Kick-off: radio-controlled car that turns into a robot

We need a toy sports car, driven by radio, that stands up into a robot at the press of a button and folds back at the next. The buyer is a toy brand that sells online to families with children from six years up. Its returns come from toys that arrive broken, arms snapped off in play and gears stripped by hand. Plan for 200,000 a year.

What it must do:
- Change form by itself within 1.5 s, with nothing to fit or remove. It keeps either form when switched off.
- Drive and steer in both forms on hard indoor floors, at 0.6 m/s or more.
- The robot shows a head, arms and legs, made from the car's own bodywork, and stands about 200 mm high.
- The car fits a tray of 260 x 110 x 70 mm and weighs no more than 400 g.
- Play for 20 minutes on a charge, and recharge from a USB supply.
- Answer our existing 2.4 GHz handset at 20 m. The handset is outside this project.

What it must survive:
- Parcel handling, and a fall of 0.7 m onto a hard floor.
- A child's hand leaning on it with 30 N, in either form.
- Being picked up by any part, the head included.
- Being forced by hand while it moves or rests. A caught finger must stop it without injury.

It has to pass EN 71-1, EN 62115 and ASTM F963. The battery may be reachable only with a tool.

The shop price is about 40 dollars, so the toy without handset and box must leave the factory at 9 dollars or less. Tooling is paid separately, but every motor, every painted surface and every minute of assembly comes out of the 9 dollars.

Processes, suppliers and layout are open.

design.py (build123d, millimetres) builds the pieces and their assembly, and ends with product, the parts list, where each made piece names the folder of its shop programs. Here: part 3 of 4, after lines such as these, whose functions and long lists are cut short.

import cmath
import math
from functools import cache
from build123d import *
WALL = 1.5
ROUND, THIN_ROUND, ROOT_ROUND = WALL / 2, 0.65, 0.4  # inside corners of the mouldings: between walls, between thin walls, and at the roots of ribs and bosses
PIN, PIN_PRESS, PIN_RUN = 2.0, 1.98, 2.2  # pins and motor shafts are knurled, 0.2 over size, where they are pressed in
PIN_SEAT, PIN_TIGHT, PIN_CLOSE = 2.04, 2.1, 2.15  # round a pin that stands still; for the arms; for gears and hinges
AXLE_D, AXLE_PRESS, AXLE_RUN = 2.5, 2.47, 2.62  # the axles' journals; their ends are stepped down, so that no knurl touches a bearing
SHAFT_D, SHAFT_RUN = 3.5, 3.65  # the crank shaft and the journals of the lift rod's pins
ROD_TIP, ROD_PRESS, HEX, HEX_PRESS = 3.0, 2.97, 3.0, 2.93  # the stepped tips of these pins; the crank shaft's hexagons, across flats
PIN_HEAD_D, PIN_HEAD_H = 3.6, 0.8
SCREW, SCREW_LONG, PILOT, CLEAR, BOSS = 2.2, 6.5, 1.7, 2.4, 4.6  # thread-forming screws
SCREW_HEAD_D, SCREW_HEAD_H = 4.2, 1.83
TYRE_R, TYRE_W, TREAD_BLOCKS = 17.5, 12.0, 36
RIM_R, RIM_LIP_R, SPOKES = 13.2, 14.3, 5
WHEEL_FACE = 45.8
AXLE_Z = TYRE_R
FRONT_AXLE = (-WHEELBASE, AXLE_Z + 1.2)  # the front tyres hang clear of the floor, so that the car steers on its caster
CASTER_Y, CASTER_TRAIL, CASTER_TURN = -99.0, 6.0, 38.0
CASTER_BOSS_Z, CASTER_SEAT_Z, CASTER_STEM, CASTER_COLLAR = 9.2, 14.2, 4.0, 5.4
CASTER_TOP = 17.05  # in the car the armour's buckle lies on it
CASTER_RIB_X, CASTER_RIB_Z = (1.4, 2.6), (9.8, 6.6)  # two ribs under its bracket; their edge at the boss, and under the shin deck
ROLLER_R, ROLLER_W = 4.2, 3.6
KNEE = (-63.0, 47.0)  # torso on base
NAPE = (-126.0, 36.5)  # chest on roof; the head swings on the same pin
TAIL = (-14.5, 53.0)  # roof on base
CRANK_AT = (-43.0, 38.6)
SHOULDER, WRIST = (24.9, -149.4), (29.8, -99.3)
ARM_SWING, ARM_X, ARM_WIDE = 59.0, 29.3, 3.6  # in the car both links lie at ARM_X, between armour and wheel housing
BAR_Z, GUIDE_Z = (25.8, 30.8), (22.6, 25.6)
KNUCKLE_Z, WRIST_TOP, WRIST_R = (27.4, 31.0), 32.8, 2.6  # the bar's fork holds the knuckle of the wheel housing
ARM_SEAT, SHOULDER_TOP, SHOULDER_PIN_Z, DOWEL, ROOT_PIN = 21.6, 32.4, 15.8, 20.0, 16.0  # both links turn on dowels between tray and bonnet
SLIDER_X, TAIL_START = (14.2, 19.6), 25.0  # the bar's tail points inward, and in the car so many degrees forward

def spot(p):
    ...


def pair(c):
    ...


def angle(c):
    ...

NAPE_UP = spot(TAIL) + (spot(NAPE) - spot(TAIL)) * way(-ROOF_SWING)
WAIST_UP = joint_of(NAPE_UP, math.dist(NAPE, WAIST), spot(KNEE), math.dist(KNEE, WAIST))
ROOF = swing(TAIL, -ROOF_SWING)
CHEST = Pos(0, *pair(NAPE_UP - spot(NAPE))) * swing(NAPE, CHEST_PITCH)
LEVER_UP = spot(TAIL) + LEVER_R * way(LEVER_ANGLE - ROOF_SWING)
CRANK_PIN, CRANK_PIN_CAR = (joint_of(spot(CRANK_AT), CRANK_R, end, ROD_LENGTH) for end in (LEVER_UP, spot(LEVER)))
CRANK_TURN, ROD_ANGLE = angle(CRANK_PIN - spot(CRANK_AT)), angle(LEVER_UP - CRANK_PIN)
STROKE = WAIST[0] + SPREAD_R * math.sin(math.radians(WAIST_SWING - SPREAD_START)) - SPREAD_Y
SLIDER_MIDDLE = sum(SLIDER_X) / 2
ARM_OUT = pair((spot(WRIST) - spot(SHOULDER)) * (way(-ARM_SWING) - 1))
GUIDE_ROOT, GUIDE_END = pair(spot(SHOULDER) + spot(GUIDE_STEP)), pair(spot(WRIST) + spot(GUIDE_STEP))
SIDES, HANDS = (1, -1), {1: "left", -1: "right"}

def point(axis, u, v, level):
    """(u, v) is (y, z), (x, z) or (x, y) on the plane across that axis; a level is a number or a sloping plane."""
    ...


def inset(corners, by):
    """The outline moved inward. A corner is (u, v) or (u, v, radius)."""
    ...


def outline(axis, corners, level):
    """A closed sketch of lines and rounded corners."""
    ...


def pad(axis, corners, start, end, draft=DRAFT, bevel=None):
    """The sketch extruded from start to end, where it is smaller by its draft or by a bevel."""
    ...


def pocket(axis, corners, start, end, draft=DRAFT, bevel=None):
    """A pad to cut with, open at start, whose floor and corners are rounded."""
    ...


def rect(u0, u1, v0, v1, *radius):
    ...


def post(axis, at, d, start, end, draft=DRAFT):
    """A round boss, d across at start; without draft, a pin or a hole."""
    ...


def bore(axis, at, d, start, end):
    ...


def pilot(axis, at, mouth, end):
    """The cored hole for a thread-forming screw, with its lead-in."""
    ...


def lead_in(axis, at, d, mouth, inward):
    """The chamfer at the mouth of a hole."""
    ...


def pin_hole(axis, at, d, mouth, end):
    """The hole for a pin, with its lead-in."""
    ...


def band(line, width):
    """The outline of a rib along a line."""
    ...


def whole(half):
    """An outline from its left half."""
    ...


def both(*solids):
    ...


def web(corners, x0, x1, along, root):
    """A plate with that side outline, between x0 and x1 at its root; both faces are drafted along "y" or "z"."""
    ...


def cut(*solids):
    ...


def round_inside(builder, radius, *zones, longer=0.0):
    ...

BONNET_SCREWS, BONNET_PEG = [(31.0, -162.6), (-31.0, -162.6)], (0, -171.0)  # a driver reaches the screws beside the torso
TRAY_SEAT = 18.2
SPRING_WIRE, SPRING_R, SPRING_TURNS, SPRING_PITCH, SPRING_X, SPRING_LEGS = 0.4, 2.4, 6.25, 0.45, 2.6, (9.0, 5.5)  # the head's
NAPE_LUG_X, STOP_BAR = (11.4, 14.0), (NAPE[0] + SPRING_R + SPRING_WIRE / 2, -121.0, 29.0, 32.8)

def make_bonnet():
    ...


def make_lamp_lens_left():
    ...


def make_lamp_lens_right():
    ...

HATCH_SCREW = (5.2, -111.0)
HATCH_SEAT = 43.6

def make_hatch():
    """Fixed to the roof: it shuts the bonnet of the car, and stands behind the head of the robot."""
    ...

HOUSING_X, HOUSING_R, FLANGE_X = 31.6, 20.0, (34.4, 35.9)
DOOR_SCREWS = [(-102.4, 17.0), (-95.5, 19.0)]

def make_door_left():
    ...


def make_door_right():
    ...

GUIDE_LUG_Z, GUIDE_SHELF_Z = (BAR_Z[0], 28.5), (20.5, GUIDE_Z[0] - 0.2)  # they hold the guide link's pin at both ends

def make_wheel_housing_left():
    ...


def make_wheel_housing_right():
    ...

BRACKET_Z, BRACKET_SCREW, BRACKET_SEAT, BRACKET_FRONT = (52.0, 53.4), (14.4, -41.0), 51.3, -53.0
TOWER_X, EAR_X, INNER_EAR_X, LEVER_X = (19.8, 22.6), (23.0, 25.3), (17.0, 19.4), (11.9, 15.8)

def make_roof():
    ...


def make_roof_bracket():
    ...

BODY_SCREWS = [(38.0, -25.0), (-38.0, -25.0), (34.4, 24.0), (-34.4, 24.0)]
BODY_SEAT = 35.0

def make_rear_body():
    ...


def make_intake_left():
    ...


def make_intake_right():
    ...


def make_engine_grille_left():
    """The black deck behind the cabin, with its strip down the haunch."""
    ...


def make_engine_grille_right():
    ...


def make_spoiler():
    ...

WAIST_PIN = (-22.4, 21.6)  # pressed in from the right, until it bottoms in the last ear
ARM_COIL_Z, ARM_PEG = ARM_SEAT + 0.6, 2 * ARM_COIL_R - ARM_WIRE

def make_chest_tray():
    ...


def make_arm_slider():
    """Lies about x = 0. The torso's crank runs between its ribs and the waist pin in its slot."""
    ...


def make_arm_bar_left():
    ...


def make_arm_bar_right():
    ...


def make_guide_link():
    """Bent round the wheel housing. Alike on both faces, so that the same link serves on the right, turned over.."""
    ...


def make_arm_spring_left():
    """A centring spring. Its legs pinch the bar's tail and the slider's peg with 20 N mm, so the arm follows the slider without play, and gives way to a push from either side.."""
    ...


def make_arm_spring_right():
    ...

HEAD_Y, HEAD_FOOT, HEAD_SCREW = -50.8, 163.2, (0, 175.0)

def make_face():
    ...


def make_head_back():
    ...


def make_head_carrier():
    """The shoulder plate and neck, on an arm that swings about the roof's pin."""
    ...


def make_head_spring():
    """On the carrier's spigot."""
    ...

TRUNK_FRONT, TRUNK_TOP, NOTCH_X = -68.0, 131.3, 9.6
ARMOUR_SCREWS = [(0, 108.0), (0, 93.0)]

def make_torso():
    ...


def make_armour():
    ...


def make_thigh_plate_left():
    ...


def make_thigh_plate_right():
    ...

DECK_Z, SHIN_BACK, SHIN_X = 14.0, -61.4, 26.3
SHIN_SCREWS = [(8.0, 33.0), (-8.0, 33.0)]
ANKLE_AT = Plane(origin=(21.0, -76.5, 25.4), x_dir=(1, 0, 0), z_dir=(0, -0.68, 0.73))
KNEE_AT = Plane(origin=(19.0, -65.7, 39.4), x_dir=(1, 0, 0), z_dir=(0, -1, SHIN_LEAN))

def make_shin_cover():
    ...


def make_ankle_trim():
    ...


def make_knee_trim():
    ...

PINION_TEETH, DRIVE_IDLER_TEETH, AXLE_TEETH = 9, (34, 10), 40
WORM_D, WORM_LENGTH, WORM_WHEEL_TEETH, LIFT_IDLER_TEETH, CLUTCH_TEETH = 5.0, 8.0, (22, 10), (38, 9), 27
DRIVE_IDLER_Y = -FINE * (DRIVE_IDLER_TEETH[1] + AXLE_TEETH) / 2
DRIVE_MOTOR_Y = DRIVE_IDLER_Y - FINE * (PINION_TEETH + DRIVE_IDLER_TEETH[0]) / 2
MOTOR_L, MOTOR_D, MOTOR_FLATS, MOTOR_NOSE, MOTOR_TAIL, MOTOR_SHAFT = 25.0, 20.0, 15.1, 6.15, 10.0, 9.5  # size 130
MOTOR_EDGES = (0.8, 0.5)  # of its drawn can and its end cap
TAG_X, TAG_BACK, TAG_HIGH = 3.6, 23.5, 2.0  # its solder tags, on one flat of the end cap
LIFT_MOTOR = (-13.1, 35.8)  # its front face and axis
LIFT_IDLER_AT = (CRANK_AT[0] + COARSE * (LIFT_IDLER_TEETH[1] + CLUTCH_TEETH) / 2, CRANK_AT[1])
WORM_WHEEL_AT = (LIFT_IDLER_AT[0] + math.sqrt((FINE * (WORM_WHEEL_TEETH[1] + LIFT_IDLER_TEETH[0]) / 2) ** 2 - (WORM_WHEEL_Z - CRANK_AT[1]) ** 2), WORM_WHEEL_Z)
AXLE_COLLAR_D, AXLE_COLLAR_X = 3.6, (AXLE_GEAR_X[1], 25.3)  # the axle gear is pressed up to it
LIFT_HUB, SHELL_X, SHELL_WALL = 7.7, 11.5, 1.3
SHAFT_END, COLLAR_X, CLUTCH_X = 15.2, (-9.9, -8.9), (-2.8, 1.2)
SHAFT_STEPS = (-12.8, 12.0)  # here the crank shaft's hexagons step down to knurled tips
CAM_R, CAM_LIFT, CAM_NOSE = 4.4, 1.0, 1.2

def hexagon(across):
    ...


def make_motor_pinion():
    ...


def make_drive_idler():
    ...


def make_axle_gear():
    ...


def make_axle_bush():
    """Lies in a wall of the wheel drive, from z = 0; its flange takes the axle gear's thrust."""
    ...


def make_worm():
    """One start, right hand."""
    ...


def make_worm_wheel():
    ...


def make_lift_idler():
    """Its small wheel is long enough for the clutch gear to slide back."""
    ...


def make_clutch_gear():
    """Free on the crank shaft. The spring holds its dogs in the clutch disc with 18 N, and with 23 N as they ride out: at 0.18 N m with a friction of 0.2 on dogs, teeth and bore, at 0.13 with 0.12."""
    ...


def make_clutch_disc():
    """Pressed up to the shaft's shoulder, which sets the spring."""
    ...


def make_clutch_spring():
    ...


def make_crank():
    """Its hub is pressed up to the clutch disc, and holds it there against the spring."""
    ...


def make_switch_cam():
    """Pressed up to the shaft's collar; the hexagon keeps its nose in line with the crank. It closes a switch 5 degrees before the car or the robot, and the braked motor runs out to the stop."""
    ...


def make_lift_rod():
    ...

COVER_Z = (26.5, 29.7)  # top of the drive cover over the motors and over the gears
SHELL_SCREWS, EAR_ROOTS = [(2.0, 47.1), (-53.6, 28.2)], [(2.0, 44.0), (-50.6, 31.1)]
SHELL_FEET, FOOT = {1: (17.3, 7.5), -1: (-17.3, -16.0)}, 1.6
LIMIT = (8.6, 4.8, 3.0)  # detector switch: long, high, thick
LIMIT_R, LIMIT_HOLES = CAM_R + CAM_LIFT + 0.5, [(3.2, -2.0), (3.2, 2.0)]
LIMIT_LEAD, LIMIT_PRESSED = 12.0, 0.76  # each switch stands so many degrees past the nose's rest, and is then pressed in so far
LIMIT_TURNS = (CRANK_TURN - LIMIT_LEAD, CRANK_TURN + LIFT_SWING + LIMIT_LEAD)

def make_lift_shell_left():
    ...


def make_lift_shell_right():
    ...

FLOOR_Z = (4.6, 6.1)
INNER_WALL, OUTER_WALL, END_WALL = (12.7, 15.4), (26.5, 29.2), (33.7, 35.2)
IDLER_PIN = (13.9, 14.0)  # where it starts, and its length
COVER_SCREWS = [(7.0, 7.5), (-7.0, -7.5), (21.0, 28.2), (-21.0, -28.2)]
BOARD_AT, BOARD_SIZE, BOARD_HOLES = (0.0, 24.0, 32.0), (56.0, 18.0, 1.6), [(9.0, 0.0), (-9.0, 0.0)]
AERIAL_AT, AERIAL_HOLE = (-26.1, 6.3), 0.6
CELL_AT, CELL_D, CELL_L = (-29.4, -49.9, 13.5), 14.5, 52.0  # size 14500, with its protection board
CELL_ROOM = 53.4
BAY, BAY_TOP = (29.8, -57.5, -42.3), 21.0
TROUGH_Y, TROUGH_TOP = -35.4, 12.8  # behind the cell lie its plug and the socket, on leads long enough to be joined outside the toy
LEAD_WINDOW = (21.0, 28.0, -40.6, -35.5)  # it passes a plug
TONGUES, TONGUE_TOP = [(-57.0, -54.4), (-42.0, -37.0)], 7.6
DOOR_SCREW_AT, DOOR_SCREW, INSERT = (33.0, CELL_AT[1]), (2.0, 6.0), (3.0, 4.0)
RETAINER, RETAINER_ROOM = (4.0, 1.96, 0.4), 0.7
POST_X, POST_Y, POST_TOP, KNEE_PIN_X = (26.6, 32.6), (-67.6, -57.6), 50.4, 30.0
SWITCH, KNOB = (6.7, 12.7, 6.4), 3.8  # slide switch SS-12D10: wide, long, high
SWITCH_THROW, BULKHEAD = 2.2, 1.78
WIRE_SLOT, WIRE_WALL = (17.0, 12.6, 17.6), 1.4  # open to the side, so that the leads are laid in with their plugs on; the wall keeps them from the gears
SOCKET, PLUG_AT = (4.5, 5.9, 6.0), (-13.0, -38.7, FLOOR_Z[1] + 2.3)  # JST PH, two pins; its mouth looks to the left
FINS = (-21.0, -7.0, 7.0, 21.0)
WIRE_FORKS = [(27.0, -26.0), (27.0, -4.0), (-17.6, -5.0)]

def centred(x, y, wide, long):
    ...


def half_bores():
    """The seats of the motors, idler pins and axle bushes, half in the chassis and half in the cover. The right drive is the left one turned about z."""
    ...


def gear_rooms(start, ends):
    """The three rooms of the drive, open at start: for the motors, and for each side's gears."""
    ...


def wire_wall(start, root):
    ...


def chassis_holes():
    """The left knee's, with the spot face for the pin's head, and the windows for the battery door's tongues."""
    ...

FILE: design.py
def make_chassis():
    z0, z1 = FLOOR_Z
    bay_x, bay_front, bay_rear = BAY
    plan = [(0, -60), (32.4, -60), (36.6, -53), (36.6, -45.6), (bay_x + WALL + 1.4, bay_rear + WALL), (bay_x + WALL + 1.4, TROUGH_Y + WALL + 0.2), (OUTER_WALL[1] + 0.15, TROUGH_Y + 4), (OUTER_WALL[1] + 0.15, END_WALL[1] + 0.15), (0, END_WALL[1] + 0.15)]
    toes = [(11.8, -79), (11.8, -98.6), (13.6, -100.2), (16.4, -98.4), (23.4, -99.4), (24.6, -101.2), (28, -101), (28.2, -79)]
    claw = [(15.6, -79), (17.2, -103), (18.8, -105.4), (21.2, -105.4), (22.8, -103), (24.4, -79)]
    instep = lambda by: lambda x, y: 13.2 + by + 0.25 * (y + 80)
    with BuildPart() as chassis:
        add(pad("z", whole(plan), z0, z1))
        add(pad("z", rect(-OUTER_WALL[1] - 0.13, OUTER_WALL[1] + 0.13, -END_WALL[1] - 0.13, END_WALL[1] + 0.13), z1 - 0.1, AXLE_Z, 0.6))
        cut(*gear_rooms(AXLE_Z, (z1, z1)), pad("z", rect(INNER_WALL[0] - 1, INNER_WALL[1] + 1, WIRE_SLOT[1] - 1, WIRE_SLOT[2] - 1), AXLE_Z, z1, 0.55))
        add(wire_wall(INNER_WALL[0], z1 - 0.1))
        round_inside(chassis, ROUND, (0, OUTER_WALL[0] + 0.1, -END_WALL[0] - 0.1, END_WALL[0] + 0.1, z1 - 0.1, AXLE_Z + 0.1))
        cut(*half_bores())
        # shin deck, feet, knee posts, side plates and bulkhead
        add(pad("z", rect(-27.8, 27.8, -81.6, -58.6, 1), z0, DECK_Z))
        add(both(pad("z", toes, z0, instep(0), bevel=0.7), pad("z", claw, z0, instep(1.2), bevel=1.2), pad("z", rect(*POST_X, *POST_Y, 1), z0, POST_TOP, 0.55)))
        add(pad("z", rect(-bay_x - WALL, bay_x + WALL, SHIN_BACK + 1.2, bay_rear + WALL), z0, BAY_TOP + WALL))
        add(pad("z", rect(-27.5, 27.5, SHIN_BACK, SHIN_BACK + 1.95), DECK_Z - 0.1, 40, 0.55))
        add(both(web([(POST_Y[1] - 1, BAY_TOP + 1), (POST_Y[1] - 1, 49), (-47, 52), (-42, 46), (-41.6, BAY_TOP + 1)], 27.6, 29.5, "z", BAY_TOP)))
        add(pad("z", rect(-bay_x - WALL, bay_x + WALL, bay_rear, TROUGH_Y + WALL), z0, TROUGH_TOP + WALL))
        round_inside(chassis, ROUND, (0, bay_x + WALL, bay_rear, TROUGH_Y + WALL, TROUGH_TOP + 1, TROUGH_TOP + 2), (0, bay_x, POST_Y[0], bay_rear + WALL, BAY_TOP + 1, BAY_TOP + 2), longer=10)
        round_inside(chassis, ROOT_ROUND, (0, POST_X[0] + WALL, POST_Y[0] - 0.1, SHIN_BACK + 0.4, z0 - 0.1, 40.1), (29, 30, POST_Y[1] - 1, POST_Y[1], BAY_TOP + 2, POST_TOP))
        cut(*both(pad("y", [(29.6, POST_TOP + 0.2), (33, 43), (34, 43), (34, POST_TOP + 0.2)], -70, -55, 0), pad("x", [(-68, 48), (-65.6, POST_TOP + 0.1), (-68, POST_TOP + 0.1)], 26, 34, 0)))
        cut(pocket("z", rect(-26.2, 26.2, -80, -59.2), z0, DECK_Z - WALL), *both(pocket("z", rect(POST_X[0] + 1.4, POST_X[1] - 1.4, POST_Y[0] + 1.4, POST_Y[1] - 1.6), z0, 42, 0.55)))
        cut(*both(pocket("z", [(13.4, -82.4), (13.4, -96.6), (26.4, -98), (26.6, -82.4)], z0, instep(-1.5), bevel=0.6)))
        cut(*both(*(pad("z", band([(20 + s * 1.9, -83), (20 + s * 1, -98)], 0.6), instep(1.3), instep(0.9), bevel=0.15) for s in SIDES)))
        # caster bracket
        add(pad("z", whole([(10.4, -81), (3.8, CASTER_Y + 1)]), CASTER_BOSS_Z + 1.3, DECK_Z - 0.3))
        add(pad("z", rect(-10.4, 10.4, -81.72, -80.4), CASTER_BOSS_Z + 1.4, z0, 0.6))
        cut(pocket("z", whole([(8.2, -83), (3.8, CASTER_Y + 5.6)]), CASTER_BOSS_Z + 1.2, DECK_Z - 1.8))
        add(post("z", (0, CASTER_Y), 9.4, CASTER_BOSS_Z, CASTER_TOP))
        rib = [(CASTER_Y + 3.6, DECK_Z - 1), (CASTER_Y + 3.6, CASTER_RIB_Z[0]), (-81, CASTER_RIB_Z[1]), (bay_front - 1, CASTER_RIB_Z[1]), (bay_front - 1, DECK_Z - 1)]
        add(both(web(rib, *CASTER_RIB_X, "z", DECK_Z - 1)))
        round_inside(chassis, ROOT_ROUND, (0, CASTER_RIB_X[1] + 0.1, -80.1, bay_front - 1.6, CASTER_RIB_Z[1], DECK_Z - 1))
        cut(post("z", (0, CASTER_Y), 6.7, CASTER_TOP, CASTER_SEAT_Z), bore("z", (0, CASTER_Y), CASTER_STEM + 0.2, CASTER_BOSS_Z, CASTER_TOP), lead_in("z", (0, CASTER_Y), CASTER_STEM, CASTER_BOSS_Z, 1))
        # battery bay with the trough for the leads, switch pocket and bosses
        add([post("z", DOOR_SCREW_AT, 2 * INSERT[0] + 0.6, z1, 13.4), post("z", DOOR_SCREW_AT, 8.2, z0 + 0.1, z1 + WALL)])
        cut(pocket("z", rect(-bay_x, bay_x, bay_front, bay_rear), z0, BAY_TOP, 0.55), pocket("z", rect(-bay_x, bay_x, bay_rear - 2, TROUGH_Y), z0, TROUGH_TOP, 0.55), pad("z", battery_door_plan(0.2), z0, z1, 0))
        cut(pad("z", rect(*LEAD_WINDOW), TROUGH_TOP + WALL + ROUND, TROUGH_TOP - ROUND, 0))
        cut(bore("z", DOOR_SCREW_AT, RETAINER[0] + 0.6, z1, z1 + RETAINER_ROOM), bore("z", DOOR_SCREW_AT, INSERT[0] - 0.04, z1, z1 + RETAINER_ROOM + INSERT[1]), bore("z", DOOR_SCREW_AT, CLEAR, z1, 11.9))
        add([pad("z", centred(0, 0, SWITCH[0] + 2.8, SWITCH[1] + 2.8), z1 - 0.1, z1 + 2.8), *(post("z", at, BOSS + 0.2, z1 - 0.1, AXLE_Z, 0.6) for at in COVER_SCREWS)])
        round_inside(chassis, ROUND, (0, OUTER_WALL[0] - 2, -END_WALL[0] + 2, END_WALL[0] - 2, z1 - 0.05, z1 + 0.05))
        cut(pad("z", centred(0, 0, SWITCH[0] + 0.2, SWITCH[1] + 0.2), z1, z1 + 3, 0), pad("z", centred(0, 0, KNOB + 0.8, KNOB + SWITCH_THROW + 0.8), z0, z1, 0))
        add([*(post("z", at, 8.2, 14, BODY_SEAT, 0.6) for at in BODY_SCREWS), *(bore("z", at, 8.6, 12, 14) for at in BODY_SCREWS)])
        for x, y in BODY_SCREWS[::2]:
            add(both(pad("y", [(28.6, z0), (29.6, z0), (x - 3.2, 12), (x - 3.2, AXLE_Z - 0.2), (28.6, AXLE_Z - 0.2)], lambda x, z: y - 1.1 + 0.012 * z, lambda x, z: y + 1.1 - 0.012 * z, bevel=0)))
        # the diffuser's fins
        add([web([(END_WALL[1] - 0.5, z0), (END_WALL[1] + 0.3, z0), (END_WALL[1] + 3.4, 12), (END_WALL[1] + 3.34, AXLE_Z - 0.2), (END_WALL[1] - 0.5, AXLE_Z - 0.2)], x - 0.8, x + 0.8, "z", z0) for x in FINS])
        for flank in (-1.2, 0):
            round_inside(chassis, ROOT_ROUND, *((x + flank, x + flank + 1.2, END_WALL[1] - 0.1, END_WALL[1] + 0.3, z1 - 0.1, AXLE_Z) for x in FINS),
                         *((OUTER_WALL[1] - 0.1, OUTER_WALL[1] + 0.3, y + flank, y + flank + 1.2, z1 - 0.1, AXLE_Z) for _, y in BODY_SCREWS), longer=5)
        cut(*(pilot("z", at, AXLE_Z, z1 + 0.4) for at in COVER_SCREWS), *(post("z", at, 5.5, z0, BODY_SEAT - WALL, 0.6) for at in BODY_SCREWS), *(bore("z", at, CLEAR, 30, 36) for at in BODY_SCREWS))
        knee, windows = chassis_holes()
        cut(*both(*knee), *windows, *(bore("y", at, CLEAR, -63, -58) for at in SHIN_SCREWS))
    return chassis.part


def battery_door_plan(grow):
    (x, front), (screw_x, y) = BAY[:2], DOOR_SCREW_AT
    ear = [(x - 0.2, y - 2.6), (screw_x + 2.6, y - 2.6, 2.5), (screw_x + 2.6, y + 2.6, 2.5), (x - 0.2, y + 2.6)]
    return inset([(0.2 - x, front + 0.2), (x - 0.2, front + 0.2), *ear, (x - 0.2, TROUGH_Y - 0.2), (0.2 - x, TROUGH_Y - 0.2)], -grow)


def make_battery_door():
    """Hooked in by two tongues, and held by one screw that a washer keeps in it.."""
    z0, z1 = FLOOR_Z
    with BuildPart() as door:
        add(pad("z", battery_door_plan(0), z0, z1, 0))
        # two saddles for the cell, the wall at its end, and a rib at each end of the plugged socket
        add([pad("z", rect(x - 0.6, x + 0.6, BAY[1] + 1, BAY[2] - 1), z1 - 0.1, z1 + 2.8).cut(bore("x", CELL_AT[1:], CELL_D + 0.1, -30, 30)) for x in (-18, 12)])
        add(pad("z", rect(CELL_AT[0] + CELL_ROOM, CELL_AT[0] + CELL_ROOM + 1.3, CELL_AT[1] - 4, CELL_AT[1] + 3.4), z1 - 0.1, CELL_AT[2], 0.55))
        add([pad("z", centred(PLUG_AT[0] + dx, PLUG_AT[1], 1.2, 4), z1 - 0.1, z1 + 1.2, bevel=0.3) for dx in (-SOCKET[2] - 0.9, PLUG_OUT + 0.9)])
        tongue = [(2.2 - BAY[0], z1 - 0.1), (0.2 - BAY[0], z1 - 0.1), (0.2 - BAY[0], z1 + 0.04), (-BAY[0] - 1.6, z1 + 0.04), (-BAY[0] - 2.2, z1 + 0.4), (-BAY[0] - 2.2, TONGUE_TOP - 0.6), (0.2 - BAY[0], TONGUE_TOP), (1.8 - BAY[0], TONGUE_TOP)]
        add([pad("y", tongue, *span, 0) for span in TONGUES])
        cut(bore("z", DOOR_SCREW_AT, CLEAR, z0, z1))
    return door.part


def tower_hole():
    return pin_hole("x", TAIL, PIN_CLOSE, TOWER_X[1] + 0.05, 19)


def make_drive_cover():
    """Shuts both wheel drives, and carries the lift gearbox, the board and the towers of the roof's hinge.."""
    low, high = COVER_Z
    y, z = TAIL
    board_posts = [(BOARD_AT[0] + dx, BOARD_AT[1] + dy) for dx, dy in BOARD_HOLES]
    bevel = lambda by: pad("x", [(-END_WALL[1], 23.8 - by), (-24 + 2 * by, high), (-END_WALL[1], high)], SHELL_X - 0.2 - by, 20.4 + by, 0)  # clears the crank and its rod
    with BuildPart() as cover:
        add(pad("z", rect(-OUTER_WALL[1], OUTER_WALL[1], -END_WALL[1], END_WALL[1]), AXLE_Z, high, 0.6))
        cut(pad("z", rect(-13.6, 13.6, -40, 40), high, low, 2), bevel(0))
        cut(*(room.cut(bevel(WALL)) for room in gear_rooms(AXLE_Z, (AXLE_Z + MOTOR_FLATS / 2 + 0.1, high - 1.4))))
        add(wire_wall(INNER_WALL[1] - 1, high - 1))
        round_inside(cover, THIN_ROUND)
        add(both(web([(y - 4.2, high - 0.1), (y - 2.9, z + 2.9, 2.8), (y + 2.9, z + 2.9, 2.8), (y + 3.6, z - 4), (y + 8.8, high - 0.1)], TOWER_X[0] - 0.2, TOWER_X[1] + 0.3, "z", high)))
        add([post("z", at, 7.6, low - 0.1 if abs(at[0]) < 13 else high - 0.1, AXLE_Z, 0.6) for at in COVER_SCREWS])
        round_inside(cover, THIN_ROUND)
        cut(*half_bores(), *both(*tower_hole()))
        # forks that keep the wires from the linkage; posts that hold the switch down and the board up; bosses for the gearbox's feet
        add([pad("z", centred(x + s * 1.4, y, 1.1, 3), high - 0.1, high + 4.6, 0.6) for x, y in WIRE_FORKS for s in SIDES])
        add([*(post("z", (s * 2.4, -s * 2.4), 2.6, low - 0.5, FLOOR_Z[1] + SWITCH[2] + 0.05, 0.6) for s in SIDES), *(post("z", at, BOSS, low - 0.1, BOARD_AT[2]) for at in board_posts),
             *(pad("z", rect(x - 2.3, x + 2.3, y - 2.3, y + 2.3), high - 0.5, high - 7) for x, y in SHELL_FEET.values())])
        round_inside(cover, ROOT_ROUND, (0, SHELL_X, -END_WALL[0], END_WALL[0], AXLE_Z, high))
        cut(*(post("z", at, 4.9, high, AXLE_Z + WALL, 0.6) for at in COVER_SCREWS), *(bore("z", at, CLEAR, AXLE_Z, 20) for at in COVER_SCREWS))
        cut(*(pilot("z", at, BOARD_AT[2], low - 0.2) for at in board_posts), *(pilot("z", at, high, high - 5.8) for at in SHELL_FEET.values()))
        cut(pad("z", rect(WIRE_SLOT[0], OUTER_WALL[1] + 2, *WIRE_SLOT[1:]), high + 0.1, AXLE_Z - 0.1, 0.55))
    return cover.part


# ---------------------------------------------------------------- wheels and caster; the axis is z, the wheel's face at z = 0
HUB_END, HUB_DEEP, TYRE_SEAT, TYRE_GRIP = -8.6, 6.0, 2.9, 0.4
TREAD_GROOVES = (-3.6, -8.7)
SERRATIONS, SERRATED_PRESS = 20, 0.04  # behind the rim's lip they key the tyre


def make_rim():
    frame = [(1.0, 0), (5.2, -2.9), (10.6, -6.5), (13.5, -3.2), (13.5, 3.2), (10.6, 6.5), (5.2, 2.9)]
    window = [(5.6, -1), (9.3, -3.9), (11.6, -2.8), (11.6, 2.8), (9.3, 3.9), (5.6, 1)]
    with BuildPart() as rim:
        with BuildSketch(Plane.XZ):
            Polygon((0, -1.3), (RIM_R - 0.8, -1.3), (RIM_R - 0.2, 0), (RIM_LIP_R - 0.3, 0), (RIM_LIP_R, -0.4), (RIM_LIP_R, -1.3), (RIM_R, -1.3), (RIM_R, -1.3 - TYRE_SEAT), (RIM_R - 0.12, -TYRE_W),
                    (RIM_R - 1.2, -TYRE_W), (RIM_R - 1.35, -2.7), (2.4, -2.7), (2.28, HUB_END), (0, HUB_END), align=None)
        revolve(axis=Axis.Z)
        tooth = [(RIM_R - 0.4, -0.9), (RIM_R + TYRE_GRIP, -0.3), (RIM_R + TYRE_GRIP, 0.3), (RIM_R - 0.4, 0.9)]
        add([Rot(0, 0, 360 * (k + 0.5) / SERRATIONS) * pad("z", tooth, -1.2, -0.9 - TYRE_SEAT, 0.6) for k in range(SERRATIONS)])
        for k in range(SPOKES):
            turn = Rot(0, 0, 360 * k / SPOKES)
            add(turn * pad("z", frame, -1.4, -0.2, bevel=0.3))
            cut(turn * pad("z", inset(window, -0.5), 0, -2.8, bevel=0.5), turn * post("z", (3.5, 0), 1.5, 0, -0.7, 15))
        cut(bore("z", (0, 0), PIN_PRESS, HUB_END, HUB_END + HUB_DEEP), lead_in("z", (0, 0), PIN_PRESS - 0.3, HUB_END, 1))
    return rim.part


def make_tyre():
    """Stretched 3 % all along: its bore is wider where it sits on the serrations, and this end, with its lead-in, goes on first."""
    with BuildPart() as tyre:
        with BuildSketch(Plane.XZ):
            add(Face(Plane.XZ.to_local_coords(outline("y", [(RIM_LIP_R + 0.05, -0.3), (TYRE_R - 0.1, -0.3, 1.2), (TYRE_R, -TYRE_W / 2), (TYRE_R - 0.1, -TYRE_W, 1.2), (RIM_R - TYRE_GRIP - 0.12, -TYRE_W), (RIM_R - TYRE_GRIP, -1.3 - TYRE_SEAT), (RIM_R - SERRATED_PRESS, -0.9 - TYRE_SEAT), (RIM_R - SERRATED_PRESS, -1.8), (RIM_R + TYRE_GRIP, -1.3), (RIM_LIP_R + 0.05, -1.3)], 0))))
        revolve(axis=Axis.Z)
        cut(*(turned([(TYRE_R + 0.1, z - 0.55), (TYRE_R - 0.4, z - 0.15), (TYRE_R - 0.4, z + 0.15), (TYRE_R + 0.1, z + 0.55)]) for z in TREAD_GROOVES))
        sipe = rect(TYRE_R - 0.7, TYRE_R + 1, -0.5, 0.5)
        cut(*(Rot(0, 0, 360 * (k + shift) / TREAD_BLOCKS) * pad("z", sipe, start, end, 1) for k in range(TREAD_BLOCKS) for shift, start, end in ((0, 0, -5.4), (0.5, -TYRE_W - 0.3, -6.9))))
    return tyre.part


FORK_TOP, FORK_CHEEK = CASTER_BOSS_Z - 0.5, (ROLLER_W / 2 + 0.25, 3.5)
STEM_TOP = CASTER_SEAT_Z + 0.15


def caster_hole():
    return pin_hole("x", (-CASTER_TRAIL, ROLLER_R), PIN_PRESS, FORK_CHEEK[1] - 0.05, -FORK_CHEEK[1])


def make_caster_fork():
    """The swivel axis is z; the roller trails toward -y. Only the small collar rubs on the boss."""
    cheek = [(-4.6, FORK_TOP - 0.1, 2), (-CASTER_TRAIL - 2.7, ROLLER_R + 0.4, 2), (-CASTER_TRAIL - 1.4, ROLLER_R - 2.4, 2), (-CASTER_TRAIL + 2.4, ROLLER_R - 2.4, 2), (1, FORK_TOP - 1.5), (1, FORK_TOP - 0.1)]
    with BuildPart() as fork:
        add(pad("z", [(-3.5, -2.7), (3.5, -2.7), (3.5, 3, 2), (-3.5, 3, 2)], FORK_TOP, FORK_TOP - 1.8))
        cut(pad("x", [(-2.8, FORK_TOP - 0.9), (-1.9, FORK_TOP - 1.9), (-2.8, FORK_TOP - 1.9)], -FORK_CHEEK[0], FORK_CHEEK[0], 0))
        add(both(web(cheek, FORK_CHEEK[0] - 0.05, FORK_CHEEK[1] - 0.01, "z", FORK_TOP)))
        add([post("z", (0, 0), CASTER_COLLAR, FORK_TOP, CASTER_BOSS_Z - 0.02), post("z", (0, 0), CASTER_STEM + 0.08, FORK_TOP, STEM_TOP, 0.55)])
        cut(pilot("z", (0, 0), STEM_TOP, FORK_TOP - 0.2), *caster_hole())
    return fork.part


def make_caster_roller():
    with BuildPart() as roller:
        Cylinder(ROLLER_R, ROLLER_W)
        fillet(roller.edges().filter_by(GeomType.CIRCLE), 1.2)
        Hole(PIN_RUN / 2)
    return roller.part


# ---------------------------------------------------------------- headed and knurled steel pins; z = 0 is under the head
WRIST_PIN, GUIDE_PIN, HINGE_PIN, PIVOT_PIN, NAPE_PIN = 6.9, 7.8, 8.0, 7.0, 28.0  # knurled under the head, which is their stop
ROD_JOURNAL, ROD_PIN, FRONT_JOURNAL, AXLE_TIP = 2.5, 6.2, 7.1, 5.6  # knurled on the stepped tip; the shoulder is their stop
HALF_AXLE = (12.6, WHEEL_FACE + HUB_END)  # its journal


def pin_profile(length, d=PIN, journal=None):
    """journal: the diameter and length of a thicker part under the head."""
    wide, long = journal or (d, 0)
    rim, step = (wide + PIN_HEAD_D - PIN) / 2, [(d / 2, -long), (wide / 2, -long)] if journal else []
    return [(0, -length), (d / 2 - 0.25, -length), (d / 2, -length + 0.4), *step, (wide / 2, 0), (rim, 0), (rim, PIN_HEAD_H - 0.3), (rim - 0.4, PIN_HEAD_H), (0, PIN_HEAD_H)]


def rod_profile(start, end):
    return [(0, start), (PIN / 2 - 0.25, start), (PIN / 2, start + 0.4), (PIN / 2, end - 0.4), (PIN / 2 - 0.25, end), (0, end)]


def collar(d, wide, start, end):
    return [(d / 2, start), (wide / 2, start), (wide / 2, end), (d / 2, end)]


def shaft_tip(end, step):
    """From an end of the crank shaft to the cone that leads its hexagon in."""
    inward = math.copysign(1, step - end)
    return [(0, end), (AXLE_D / 2 - 0.25, end), (AXLE_D / 2, end + 0.4 * inward), (AXLE_D / 2, step), (SHAFT_D / 2, step + 0.5 * inward)]


ROD_PIN_PROFILE = pin_profile(ROD_PIN, ROD_TIP, (SHAFT_D, ROD_JOURNAL))
FRONT_AXLE_PROFILE = pin_profile(FRONT_JOURNAL + AXLE_TIP, PIN, (AXLE_D, FRONT_JOURNAL))
HALF_AXLE_PROFILE = [(0, HALF_AXLE[0]), (AXLE_D / 2 - 0.25, HALF_AXLE[0]), (AXLE_D / 2, HALF_AXLE[0] + 0.4), *collar(AXLE_D, AXLE_COLLAR_D, *AXLE_COLLAR_X),
                     (AXLE_D / 2, HALF_AXLE[1]), (PIN / 2, HALF_AXLE[1]), *rod_profile(0, HALF_AXLE[1] + AXLE_TIP)[3:]]
SHAFT_PROFILE = [*shaft_tip(-SHAFT_END, SHAFT_STEPS[0]), *collar(SHAFT_D, 5.4, *COLLAR_X), *shaft_tip(SHAFT_END, SHAFT_STEPS[1])[::-1]]
SHAFT_HEXAGONS = [(SHAFT_STEPS[0], COLLAR_X[0]), (CLUTCH_X[1], SHAFT_STEPS[1])]


def turned(profile):
    with BuildPart() as part:
        with BuildSketch(Plane.XZ):
            Polygon(*profile, align=None)
        revolve(axis=Axis.Z)
    return part.part


def make_wrist_pin():
    return turned(pin_profile(WRIST_PIN))


def make_guide_pin():
    return turned(pin_profile(GUIDE_PIN))


def make_hinge_pin():
    return turned(pin_profile(HINGE_PIN))


def make_rod_pin():
    return turned(ROD_PIN_PROFILE)


def make_pivot_pin():
    return turned(pin_profile(PIVOT_PIN))


def make_front_axle():
    return turned(FRONT_AXLE_PROFILE)


def make_half_axle():
    return turned(HALF_AXLE_PROFILE)


def make_waist_pin():
    return turned(rod_profile(*WAIST_PIN))


def make_nape_pin():
    return turned(pin_profile(NAPE_PIN))


def make_crank_shaft():
    """Round where the clutch gear turns on it; hexagonal in cam, disc and crank; its knurled tips pass through the hexagonal holes."""
    with BuildPart() as shaft:
        add(turned(SHAFT_PROFILE))
        cut(*(bore("z", (0, 0), SHAFT_D + 1, *span).cut(pad("z", hexagon(HEX), *span, 0)) for span in SHAFT_HEXAGONS))
    return shaft.part


def make_receiver_board():
    with BuildPart() as board:
        with BuildSketch():
            Rectangle(*BOARD_SIZE[:2])
            with Locations(*BOARD_HOLES):
                Circle(CLEAR / 2, mode=Mode.SUBTRACT)
            with Locations(AERIAL_AT):
                Circle(AERIAL_HOLE / 2, mode=Mode.SUBTRACT)
        extrude(amount=BOARD_SIZE[2])
    return board.part


# ---------------------------------------------------------------- bought parts
SCREW_SHORT, WASHER = 5.0, (6.0, 2.7, 0.5)
PLUNGER_D, PLUNGER_L = 1.2, 2.8
PLUG_NOSE, PLUG_OUT = (3.4, 4.8, 4.85), 2.0


def tapping_screw(length):
    head, shank = SCREW_HEAD_D / 2, SCREW / 2
    with BuildPart() as screw:
        add(turned([(0, -length), (0.2, -length), (shank, 1.76 - length), (shank, 0), (head, 0), (head, 1.1), (head - 0.8, SCREW_HEAD_H), (0, SCREW_HEAD_H)]))
        cut(*(Rot(0, 0, turn) * pad("z", rect(-1.1, 1.1, -0.25, 0.25), SCREW_HEAD_H, 0.8, 0) for turn in (0, 90)))
    return screw.part


def make_screw():
    return tapping_screw(SCREW_LONG)


def make_short_screw():
    return tapping_screw(SCREW_SHORT)


def make_washer():
    outer, inner, thick = WASHER
    return turned(rect(inner / 2, outer / 2, 0, thick))


def make_door_screw():
    d, length = DOOR_SCREW
    with BuildPart() as screw:
        add(turned([(0, -length), (d / 2 - 0.25, -length), (d / 2, 0.25 - length), (d / 2, 0), (d, 0), (d, 0.7), (1.2, 1.6), (0, 1.6)]))
        cut(*(Rot(0, 0, turn) * pad("z", rect(-1, 1, -0.25, 0.25), 1.6, 0.6, 0) for turn in (0, 90)))
    return screw.part


def make_insert():
    return turned(rect(DOOR_SCREW[0] / 2, INSERT[0] / 2, -INSERT[1], 0))


def make_retaining_washer():
    outer, inner, thick = RETAINER
    return turned(rect(inner / 2, outer / 2, 0, thick))


def dowel(length):
    return turned(rod_profile(0, length))


def make_idler_pin():
    return dowel(IDLER_PIN[1])


def make_root_pin():
    return dowel(ROOT_PIN)


def make_dowel():
    return dowel(DOWEL)


def make_motor_case():
    """Size 130. The front face is z = 0, the flats lie across y; on the upper one stand the two tags, with the capacitor between them."""
    flat = MOTOR_FLATS / 2
    with BuildPart() as case:
        with BuildSketch():
            Circle(MOTOR_D / 2)
            Rectangle(MOTOR_D, MOTOR_FLATS, mode=Mode.INTERSECT)
        extrude(amount=-MOTOR_L)
        fillet(case.edges().group_by(Axis.Z)[-1], MOTOR_EDGES[0])
        fillet(case.edges().group_by(Axis.Z)[0], MOTOR_EDGES[1])
        add([bore("z", (0, 0), MOTOR_NOSE, 0, 1.6), bore("z", (0, 0), MOTOR_TAIL, -MOTOR_L, -MOTOR_L - 2)])
        add([*(pad("y", centred(s * TAG_X, -TAG_BACK, 0.4, 1.8), flat, flat + TAG_HIGH, 0) for s in SIDES), bore("y", (0, 2.2 - TAG_BACK), 4, flat, flat + TAG_HIGH - 0.2)])
        cut(bore("z", (0, 0), PIN + 0.04, 2, -MOTOR_L - 1))
    return case.part


def make_motor_rotor():
    return turned(rod_profile(-MOTOR_L - 0.9, MOTOR_SHAFT))


def make_cell():
    with BuildPart() as cell:
        Cylinder(CELL_D / 2, CELL_L, align=(Align.CENTER, Align.CENTER, Align.MIN))
        fillet(cell.edges().filter_by(GeomType.CIRCLE), 0.6)
    return cell.part


def make_cell_socket():
    """On a flying lead from the board. Its mouth is z = 0."""
    with BuildPart() as socket:
        add(pad("z", centred(0, 0, *SOCKET[:2]), 0, SOCKET[2], 0))
        cut(pad("z", centred(0, 0, *PLUG_NOSE[:2]), 0, PLUG_NOSE[2], 0))
    return socket.part


def make_cell_plug():
    """On the cell's own leads."""
    with BuildPart() as plug:
        add([pad("z", inset(centred(0, 0, *PLUG_NOSE[:2]), -0.02), 0, PLUG_NOSE[2], 0), pad("z", centred(0, 0, *SOCKET[:2]), 0, -PLUG_OUT, 0)])
    return plug.part


def make_aerial():
    """A quarter wave of stiff wire, bent forward under the rear body."""
    with BuildPart() as aerial:
        with BuildLine(Plane.YZ):
            FilletPolyline((0, 0), (0, 7), (-25, 7), radius=2.5)
        with BuildSketch():
            Circle(0.5)
        sweep()
        add(bore("z", (0, 0), AERIAL_HOLE - 0.1, 0, -BOARD_SIZE[2] - 0.6))
    return aerial.part


def make_power_switch():
    with BuildPart() as switch:
        Box(*SWITCH, align=(Align.CENTER, Align.CENTER, Align.MIN))
        cut(pad("z", centred(0, 0, KNOB + 0.1, KNOB + SWITCH_THROW), 0, 2.05, 0))
    return switch.part


def make_switch_knob():
    with BuildPart() as knob:
        add(pad("z", centred(0, 0, KNOB, KNOB), 2, -3, 0))
    return knob.part


def make_limit_switch():
    """The plunger's face is x = 0, the mounting face z = 0."""
    long, high, thick = LIMIT
    with BuildPart() as switch:
        add(pad("z", rect(0, high, -long / 2, long / 2), 0, -thick, 0))
        cut(bore("x", (0, -thick / 2), PLUNGER_D + 0.1, 0, 2.4), *(bore("z", at, 1.6, 0, -thick) for at in LIMIT_HOLES))
    return switch.part


def make_limit_plunger():
    """Its tip is x = 0."""
    with BuildPart() as plunger:
        add(bore("x", (0, -LIMIT[2] / 2), PLUNGER_D, 0, PLUNGER_L))
        fillet(plunger.edges().sort_by(Axis.X)[0], 0.4)
    return plunger.part


# ---------------------------------------------------------------- places
def stand(axis, at, level, sense=1):
    """The place whose z runs along that axis, or against it."""
    return Plane(point(axis, *at, level), z_dir=point(axis, 0, 0, sense)).location


def axle(at, degrees=0.0, x=0.0):
    """The place of a wheel on the cross axis through (y, z)."""
    return Plane.YZ.location * Pos(*at, x) * Rot(0, 0, degrees)


def flipped(plane):
    """The right-hand twin of a plane on the left."""
    flip = lambda v: Vector(-v.X, v.Y, v.Z)
    return Plane(flip(plane.origin), x_dir=-flip(plane.x_dir), z_dir=flip(plane.z_dir))


def turn_z(at, degrees):
    return Pos(*at) * Rot(0, 0, degrees) * Pos(-at[0], -at[1])


def sided(at, side):
    return (side * at[0], *at[1:])


def meshed(turn, count, toward, mate_count):
    """The turn of a wheel that meshes with one of count teeth, seen from it in the direction toward."""
    return toward + 180 - (180 - (toward - turn) * count) / mate_count


DRIVE_IDLER_TURN = meshed(0, AXLE_TEETH, 180, DRIVE_IDLER_TEETH[1])
PINION_TURN = meshed(DRIVE_IDLER_TURN, DRIVE_IDLER_TEETH[0], 180, PINION_TEETH)
LIFT_IDLER_TURN = meshed(CRANK_TURN, CLUTCH_TEETH, 0, LIFT_IDLER_TEETH[1])
WORM_WHEEL_TURN = meshed(LIFT_IDLER_TURN, LIFT_IDLER_TEETH[0], angle(spot(WORM_WHEEL_AT) - spot(LIFT_IDLER_AT)), WORM_WHEEL_TEETH[1])
WORM_TURN = (WORM_WHEEL_TURN + 90) * WORM_WHEEL_TEETH[0]
DRIVES = [Rot(0, 0, 0), Rot(0, 0, 180)]
BUSHES = [stand("x", (0, AXLE_Z), INNER_WALL[1], -1), stand("x", (0, AXLE_Z), OUTER_WALL[0])]
DRIVE_MOTOR = axle((DRIVE_MOTOR_Y, AXLE_Z), 180, MOTOR_L / 2)  # tags down
LIFT_AXIS = Plane((0, *LIFT_MOTOR), x_dir=(1, 0, 0), z_dir=(0, -1, 0)).location
DOOR = {s: CHEST * Pos(*sided(ARM_OUT, s)) for s in SIDES}
BAR = {s: CHEST * turn_z(sided(SHOULDER, s), -s * ARM_SWING) for s in SIDES}
GUIDE = {s: CHEST * turn_z(sided(GUIDE_ROOT, s), -s * ARM_SWING) for s in SIDES}
WHEELS = [*(stand("x", (0, AXLE_Z), s * WHEEL_FACE, s) for s in SIDES), *(DOOR[s] * stand("x", FRONT_AXLE, s * WHEEL_FACE, s) for s in SIDES)]
CASTER = Pos(0, CASTER_Y) * Rot(0, 0, CASTER_TURN)
LIMITS = [axle(CRANK_AT, turn, -SHELL_X) for turn in LIMIT_TURNS]
PLUG = axle(PLUG_AT[1:], 90, PLUG_AT[0]) * Rot(180, 0, 0)
ARM_COIL = {s: BAR[s] * Pos(*sided(SHOULDER, s), ARM_COIL_Z) * Rot(0, 0, 90 + s * TAIL_START) for s in SIDES}
SPRING_AT = CHEST * axle(NAPE, 90, SPRING_X)

SCREWS = {
    "shin": [stand("y", at, SHIN_BACK + BULKHEAD) for at in SHIN_SCREWS],
    "cover": [stand("z", at, AXLE_Z + WALL) for at in COVER_SCREWS],
    "shell": [stand("x", at, WALL) for at in SHELL_SCREWS],
    "foot": [stand("z", at, COVER_Z[1] + FOOT) for at in SHELL_FEET.values()],
    "board": [Pos(*BOARD_AT) * Pos(*at, BOARD_SIZE[2]) for at in BOARD_HOLES],
    "body": [stand("z", at, BODY_SEAT - WALL, -1) for at in BODY_SCREWS],
    "roof": [ROOF * stand("z", sided(BRACKET_SCREW, s), BRACKET_SEAT, -1) for s in SIDES],
    "hatch": [ROOF * stand("z", sided(HATCH_SCREW, s), HATCH_SEAT, -1) for s in SIDES],
    "armour": [stand("y", at, TRUNK_FRONT + WALL) for at in ARMOUR_SCREWS],
    "bonnet": [CHEST * stand("z", at, TRAY_SEAT - WALL, -1) for at in BONNET_SCREWS],
    "head": [stand("y", HEAD_SCREW, HEAD_Y + WALL)],
    **{f"{hand} door": [DOOR[s] * stand("x", at, s * FLANGE_X[0], -s) for at in DOOR_SCREWS] for s, hand in HANDS.items()},
}


# ---------------------------------------------------------------- words for the product
X, Y, Z = [1, 0, 0], [0, 1, 0], [0, 0, 1]
MOTOR = "brushed motor 130, 3.7 V 1.5 W, with knurled shaft and 100 nF capacitor"
SLIDE_SWITCH, DETECTOR = "slide switch SS-12D10, 2 A", "detector switch, 12 V 0.1 A, closes after 0.5 of its 1.5 mm"
MOTOR_RATED, MOTOR_STALL, MOTOR_RPM = 0.001, 0.003, 6000  # N m, N m, and at the rated load; behind a bridge of 1 ohm
STALL_AMPS, WHEEL_AMPS = 0.85, 0.5  # a stalled motor's current, and the limit that the board sets on the wheels
DRIVE_EFFICIENCY, LIFT_EFFICIENCY = 0.8, 0.39  # greased
CLUTCH_SLIP = 0.18  # N m; lifting takes 0.09 at most, and the motor stalls at 0.29
RUN = 150.0
SOCKETS = {"cell": (23.0, "EH", 2), "switch": (14.0, "PH", 3), "right": (5.8, "PH", 2), "left": (-1.4, "PH", 2), "lift": (-8.6, "PH", 2), "limits": (-16.6, "ZH", 4)}
SOCKET_Y, SOCKET_PITCH = -6.0, {"EH": 2.5, "PH": 2.0, "ZH": 1.5}


def pins_x(socket):
    """A socket's pins run toward -x."""
    x, series, count = SOCKETS[socket]
    return [x + ((count - 1) / 2 - k) * SOCKET_PITCH[series] for k in range(count)]


def screws(*wanted):
    """The names of the screws in those groups."""
    owners = [name for name, places in SCREWS.items() for _ in places]
    return [f"Screw-{n}" for n, name in enumerate(owners, 1) if name in wanted]


def at_(place, *p):
    return list((place * Pos(*p)).position)


def along(place, *v):
    return list((place * Pos(*v)).position - place.position)


def back(v, times=-1):
    return [times * c for c in v]


def hinge(name, on, moves, at, axis, **more):
    return {"name": name, "type": "hinge", "on": on, "moves": moves, "at": list(at), "axis": list(axis), **more}


def put(copies, source=None, travel=60, **more):
    return {"put": [copies] if isinstance(copies, str) else copies, **({"from": source, "travel": travel} if source else {}), **more}


def built(name, steps, source=None, travel=60, **more):
    return [{"group": name, "steps": steps}, put("@" + name, source, travel, **more)]


def leads(*way_points):
    """A red and a black wire side by side; a way point is the middle between them and the step from there to the red one."""
    cables = []
    for side, finish in ((1, "red plastic"), (-1, "black plastic")):
        spots = [Vector(*middle) + Vector(*step) * side for middle, step in way_points]
        ways = [(spots[min(k + 1, len(spots) - 1)] - spots[max(k - 1, 0)]).normalized() for k in range(len(spots))]
        cables.append({"d": 0.8, "finish": finish, "through": [["base", list(p), list(w)] for p, w in zip(spots, ways)]})
    return cables


def into(socket, pin=1):
    """The last way points of a pair of leads, down into its plug on the board, at that pin and the next."""
    black, red = pins_x(socket)[pin - 1:pin + 1]
    x, y, z = BOARD_AT[0] + (black + red) / 2, BOARD_AT[1] + SOCKET_Y, BOARD_AT[2] + BOARD_SIZE[2]
    return [((x, y, z + rise), ((red - black) / 2, 0, 0)) for rise in (6.5, 0.2)]


if __name__ == "__main__":
    screw = make_screw()
    rim, tyre, motor_case, motor_rotor = make_rim(), make_tyre(), make_motor_case(), make_motor_rotor()
    assembly = Compound(children=[
        Location() * make_chassis(),  # Chassis-1
        Location() * make_shin_cover(),  # Shin cover-1
        *[plane.location * make_ankle_trim() for plane in (ANKLE_AT, flipped(ANKLE_AT))],  # Ankle trim
        *[plane.location * make_knee_trim() for plane in (KNEE_AT, flipped(KNEE_AT))],  # Knee trim
        CASTER * make_caster_fork(),  # Caster fork-1
        CASTER * axle((-CASTER_TRAIL, ROLLER_R)) * make_caster_roller(),  # Caster roller-1
        CASTER * Pos(0, 0, STEM_TOP) * make_washer(),  # Caster washer-1
        Pos(0, 0, FLOOR_Z[1]) * make_power_switch(),  # Power switch-1
        Pos(0, -SWITCH_THROW / 2, FLOOR_Z[1]) * make_switch_knob(),  # Switch knob-1
        axle(CELL_AT[1:], x=CELL_AT[0]) * make_cell(),  # Cell-1
        PLUG * make_cell_socket(),  # Cell socket-1
        PLUG * make_cell_plug(),  # Cell plug-1
        Location() * make_battery_door(),  # Battery door-1
        stand("z", DOOR_SCREW_AT, FLOOR_Z[0], -1) * make_door_screw(),  # Door screw-1
        Pos(*DOOR_SCREW_AT, FLOOR_Z[1] + 0.1) * make_retaining_washer(),  # Retaining washer-1
        stand("z", DOOR_SCREW_AT, FLOOR_Z[1] + RETAINER_ROOM, -1) * make_insert(),  # Insert-1
        *[place * motor_case for place in (*(drive * DRIVE_MOTOR for drive in DRIVES), LIFT_AXIS)],  # Motor case
        *[place * motor_rotor for place in (*(drive * DRIVE_MOTOR for drive in DRIVES), LIFT_AXIS)],  # Motor rotor
        *[drive * axle((DRIVE_MOTOR_Y, AXLE_Z), PINION_TURN) * make_motor_pinion() for drive in DRIVES],  # Motor pinion
        *[drive * axle((DRIVE_IDLER_Y, AXLE_Z), DRIVE_IDLER_TURN) * make_drive_idler() for drive in DRIVES],  # Drive idler
        *[drive * axle((DRIVE_IDLER_Y, AXLE_Z), x=IDLER_PIN[0]) * make_idler_pin() for drive in DRIVES],  # Idler pin
        *[drive * axle((0, AXLE_Z)) * make_axle_gear() for drive in DRIVES],  # Axle gear
        *[drive * axle((0, AXLE_Z)) * make_half_axle() for drive in DRIVES],  # Half axle
        *[drive * place * make_axle_bush() for drive in DRIVES for place in BUSHES],  # Axle bush
        *[place * rim for place in WHEELS],  # Rim
        *[place * tyre for place in WHEELS],  # Tyre
        Location() * make_drive_cover(),  # Drive cover-1
        Location() * make_lift_shell_left(),  # Lift shell left-1
        Location() * make_lift_shell_right(),  # Lift shell right-1
        LIFT_AXIS * Pos(0, 0, LIFT_MOTOR[0] - WORM_WHEEL_AT[0]) * Rot(0, 0, 90 + WORM_TURN) * make_worm(),  # Worm-1
        axle(WORM_WHEEL_AT, WORM_WHEEL_TURN) * make_worm_wheel(),  # Worm wheel-1
        axle(LIFT_IDLER_AT, LIFT_IDLER_TURN) * make_lift_idler(),  # Lift idler-1
        *[place * make_dowel() for place in (*(axle(at, x=-DOWEL / 2) for at in (WORM_WHEEL_AT, LIFT_IDLER_AT)), *(CHEST * Pos(*sided(SHOULDER, s), SHOULDER_PIN_Z) for s in SIDES))],  # Dowel
        *[CHEST * Pos(*sided(GUIDE_ROOT, s), SHOULDER_PIN_Z) * make_root_pin() for s in SIDES],  # Root pin
        axle(CRANK_AT, CRANK_TURN) * make_crank_shaft(),  # Crank shaft-1
        axle(CRANK_AT, x=COLLAR_X[1]) * make_clutch_spring(),  # Clutch spring-1
        axle(CRANK_AT, CRANK_TURN) * make_clutch_gear(),  # Clutch gear-1
        axle(CRANK_AT, CRANK_TURN) * make_clutch_disc(),  # Clutch disc-1
        axle(CRANK_AT, CRANK_TURN) * make_crank(),  # Crank-1
        axle(CRANK_AT, CRANK_TURN) * make_switch_cam(),  # Switch cam-1
        *[place * Pos(LIMIT_R, 0, 0) * make_limit_switch() for place in LIMITS],  # Limit switch
        *[place * Pos(r, 0, 0) * make_limit_plunger() for place, r in zip(LIMITS, (CAM_R + LIMIT_PRESSED, CAM_R))],  # Limit plunger
        axle(pair(CRANK_PIN), ROD_ANGLE) * make_lift_rod(),  # Lift rod-1
        *[axle(pair(at), x=LEVER_X[1] + ROD_JOURNAL) * make_rod_pin() for at in (CRANK_PIN, LEVER_UP)],  # Rod pin
        Pos(*BOARD_AT) * make_receiver_board(),  # Receiver board-1
        Pos(*BOARD_AT) * Pos(*AERIAL_AT, BOARD_SIZE[2]) * make_aerial(),  # Aerial-1
        Location() * make_rear_body(),  # Rear body-1
        Location() * make_intake_left(),  # Intake left-1
        Location() * make_intake_right(),  # Intake right-1
        Location() * make_engine_grille_left(),  # Engine grille left-1
        Location() * make_engine_grille_right(),  # Engine grille right-1
        Location() * make_spoiler(),  # Spoiler-1
        ROOF * make_roof_bracket(),  # Roof bracket-1
        ROOF * make_roof(),  # Roof-1
        ROOF * make_hatch(),  # Hatch-1
        Location() * make_torso(),  # Torso-1
        *[place * make_pivot_pin() for place in (*(stand("x", KNEE, s * KNEE_PIN_X, s) for s in SIDES), CASTER * stand("x", (-CASTER_TRAIL, ROLLER_R), FORK_CHEEK[1] - 0.03))],  # Pivot pin
        Location() * make_armour(),  # Armour-1
        Location() * make_thigh_plate_left(),  # Thigh plate left-1
        Location() * make_thigh_plate_right(),  # Thigh plate right-1
        axle(pair(WAIST_UP)) * make_waist_pin(),  # Waist pin-1
        CHEST * make_chest_tray(),  # Chest tray-1
        CHEST * make_bonnet(),  # Bonnet-1
        CHEST * make_lamp_lens_left(),  # Lamp lens left-1
        CHEST * make_lamp_lens_right(),  # Lamp lens right-1
        axle(pair(NAPE_UP), x=NAPE_LUG_X[1] - 0.04) * make_nape_pin(),  # Nape pin-1
        Location() * make_head_carrier(),  # Head carrier-1
        SPRING_AT * make_head_spring(),  # Head spring-1
        Location() * make_face(),  # Face-1
        Location() * make_head_back(),  # Head back-1
        *[CHEST * Pos(s * SLIDER_MIDDLE, STROKE, 0) * make_arm_slider() for s in SIDES],  # Arm slider
        BAR[1] * make_arm_bar_left(),  # Arm bar left-1
        BAR[-1] * make_arm_bar_right(),  # Arm bar right-1
        ARM_COIL[1] * make_arm_spring_left(),  # Arm spring left-1
        ARM_COIL[-1] * make_arm_spring_right(),  # Arm spring right-1
        *[place * make_guide_link() for place in (GUIDE[1], GUIDE[-1] * Pos(0, 0, sum(GUIDE_Z)) * Rot(0, 180, 0))],  # Guide link
        *[stand("x", TAIL, s * EAR_X[1], s) * make_hinge_pin() for s in SIDES],  # Hinge pin
        DOOR[1] * make_wheel_housing_left(),  # Wheel housing left-1
        DOOR[-1] * make_wheel_housing_right(),  # Wheel housing right-1
        DOOR[1] * make_door_left(),  # Door left-1
        DOOR[-1] * make_door_right(),  # Door right-1
        *[DOOR[s] * stand("x", FRONT_AXLE, s * (WHEEL_FACE + HUB_END - FRONT_JOURNAL), -s) * make_front_axle() for s in SIDES],  # Front axle
        *[DOOR[s] * Pos(*sided(WRIST, s), WRIST_TOP) * make_wrist_pin() for s in SIDES],  # Wrist pin
        *[DOOR[s] * Pos(*sided(GUIDE_END, s), GUIDE_LUG_Z[1]) * make_guide_pin() for s in SIDES],  # Guide pin
        *[place * screw for places in SCREWS.values() for place in places],  # Screw
        CASTER * Pos(0, 0, STEM_TOP + WASHER[2]) * make_short_screw(),  # Short screw-1
    ])

    RED, BLACK, GOLD, WHITE, POM = "#dc1410 plastic", "black plastic", "#dcb25a paint", "white plastic", "acetal (POM)"
    UP, AFT = along(CHEST, *Z), along(CHEST, *Y)
    pieces = {}
    for names, material, finish in (
        (["Rear body", "Roof", "Hatch", "Bonnet", "Door left", "Door right", "Wheel housing left", "Wheel housing right"], "ABS", RED),
        (["Chassis", "Shin cover", "Battery door", "Drive cover", "Lift shell left", "Lift shell right", "Intake left", "Intake right", "Engine grille left", "Engine grille right",
          "Spoiler", "Roof bracket", "Torso", "Chest tray", "Head carrier", "Face", "Head back"], "ABS", BLACK),
        (["Armour", "Thigh plate left", "Thigh plate right", "Ankle trim", "Knee trim"], "ABS", GOLD),
        (["Rim"], "ABS", "#d8d8dc paint"),
        (["Tyre"], "TPE", "black rubber"),
        (["Lamp lens left", "Lamp lens right"], "PS", "#e2e4e8 plastic"),  # clear, silvered on the back
        (["Caster fork", "Motor pinion", "Axle gear", "Worm", "Lift idler", "Clutch disc", "Crank", "Switch cam"], POM, WHITE),
        (["Caster roller", "Drive idler", "Axle bush", "Worm wheel", "Clutch gear"], "PA6", WHITE),
        (["Arm bar left", "Arm bar right", "Guide link"], POM, BLACK),
        (["Lift rod", "Arm slider"], "PA6", BLACK),
        (["Wrist pin", "Guide pin", "Hinge pin", "Rod pin", "Pivot pin", "Waist pin", "Nape pin", "Front axle", "Crank shaft"], "cold-heading steel C10C", "nickel"),
        (["Half axle"], "bolt steel 23MnB4", "nickel"),
        (["Clutch spring", "Head spring", "Arm spring left", "Arm spring right"], "spring steel", "spring steel"),
        (["Receiver board"], "FR4", "green plastic"),
    ):
        for name in names:
            pieces[name] = {"folder": name.lower().replace(" ", "_"), "material": material, "finish": finish}
    for hand in HANDS.values():
        pieces[f"Arm spring {hand}"]["flexible"] = True
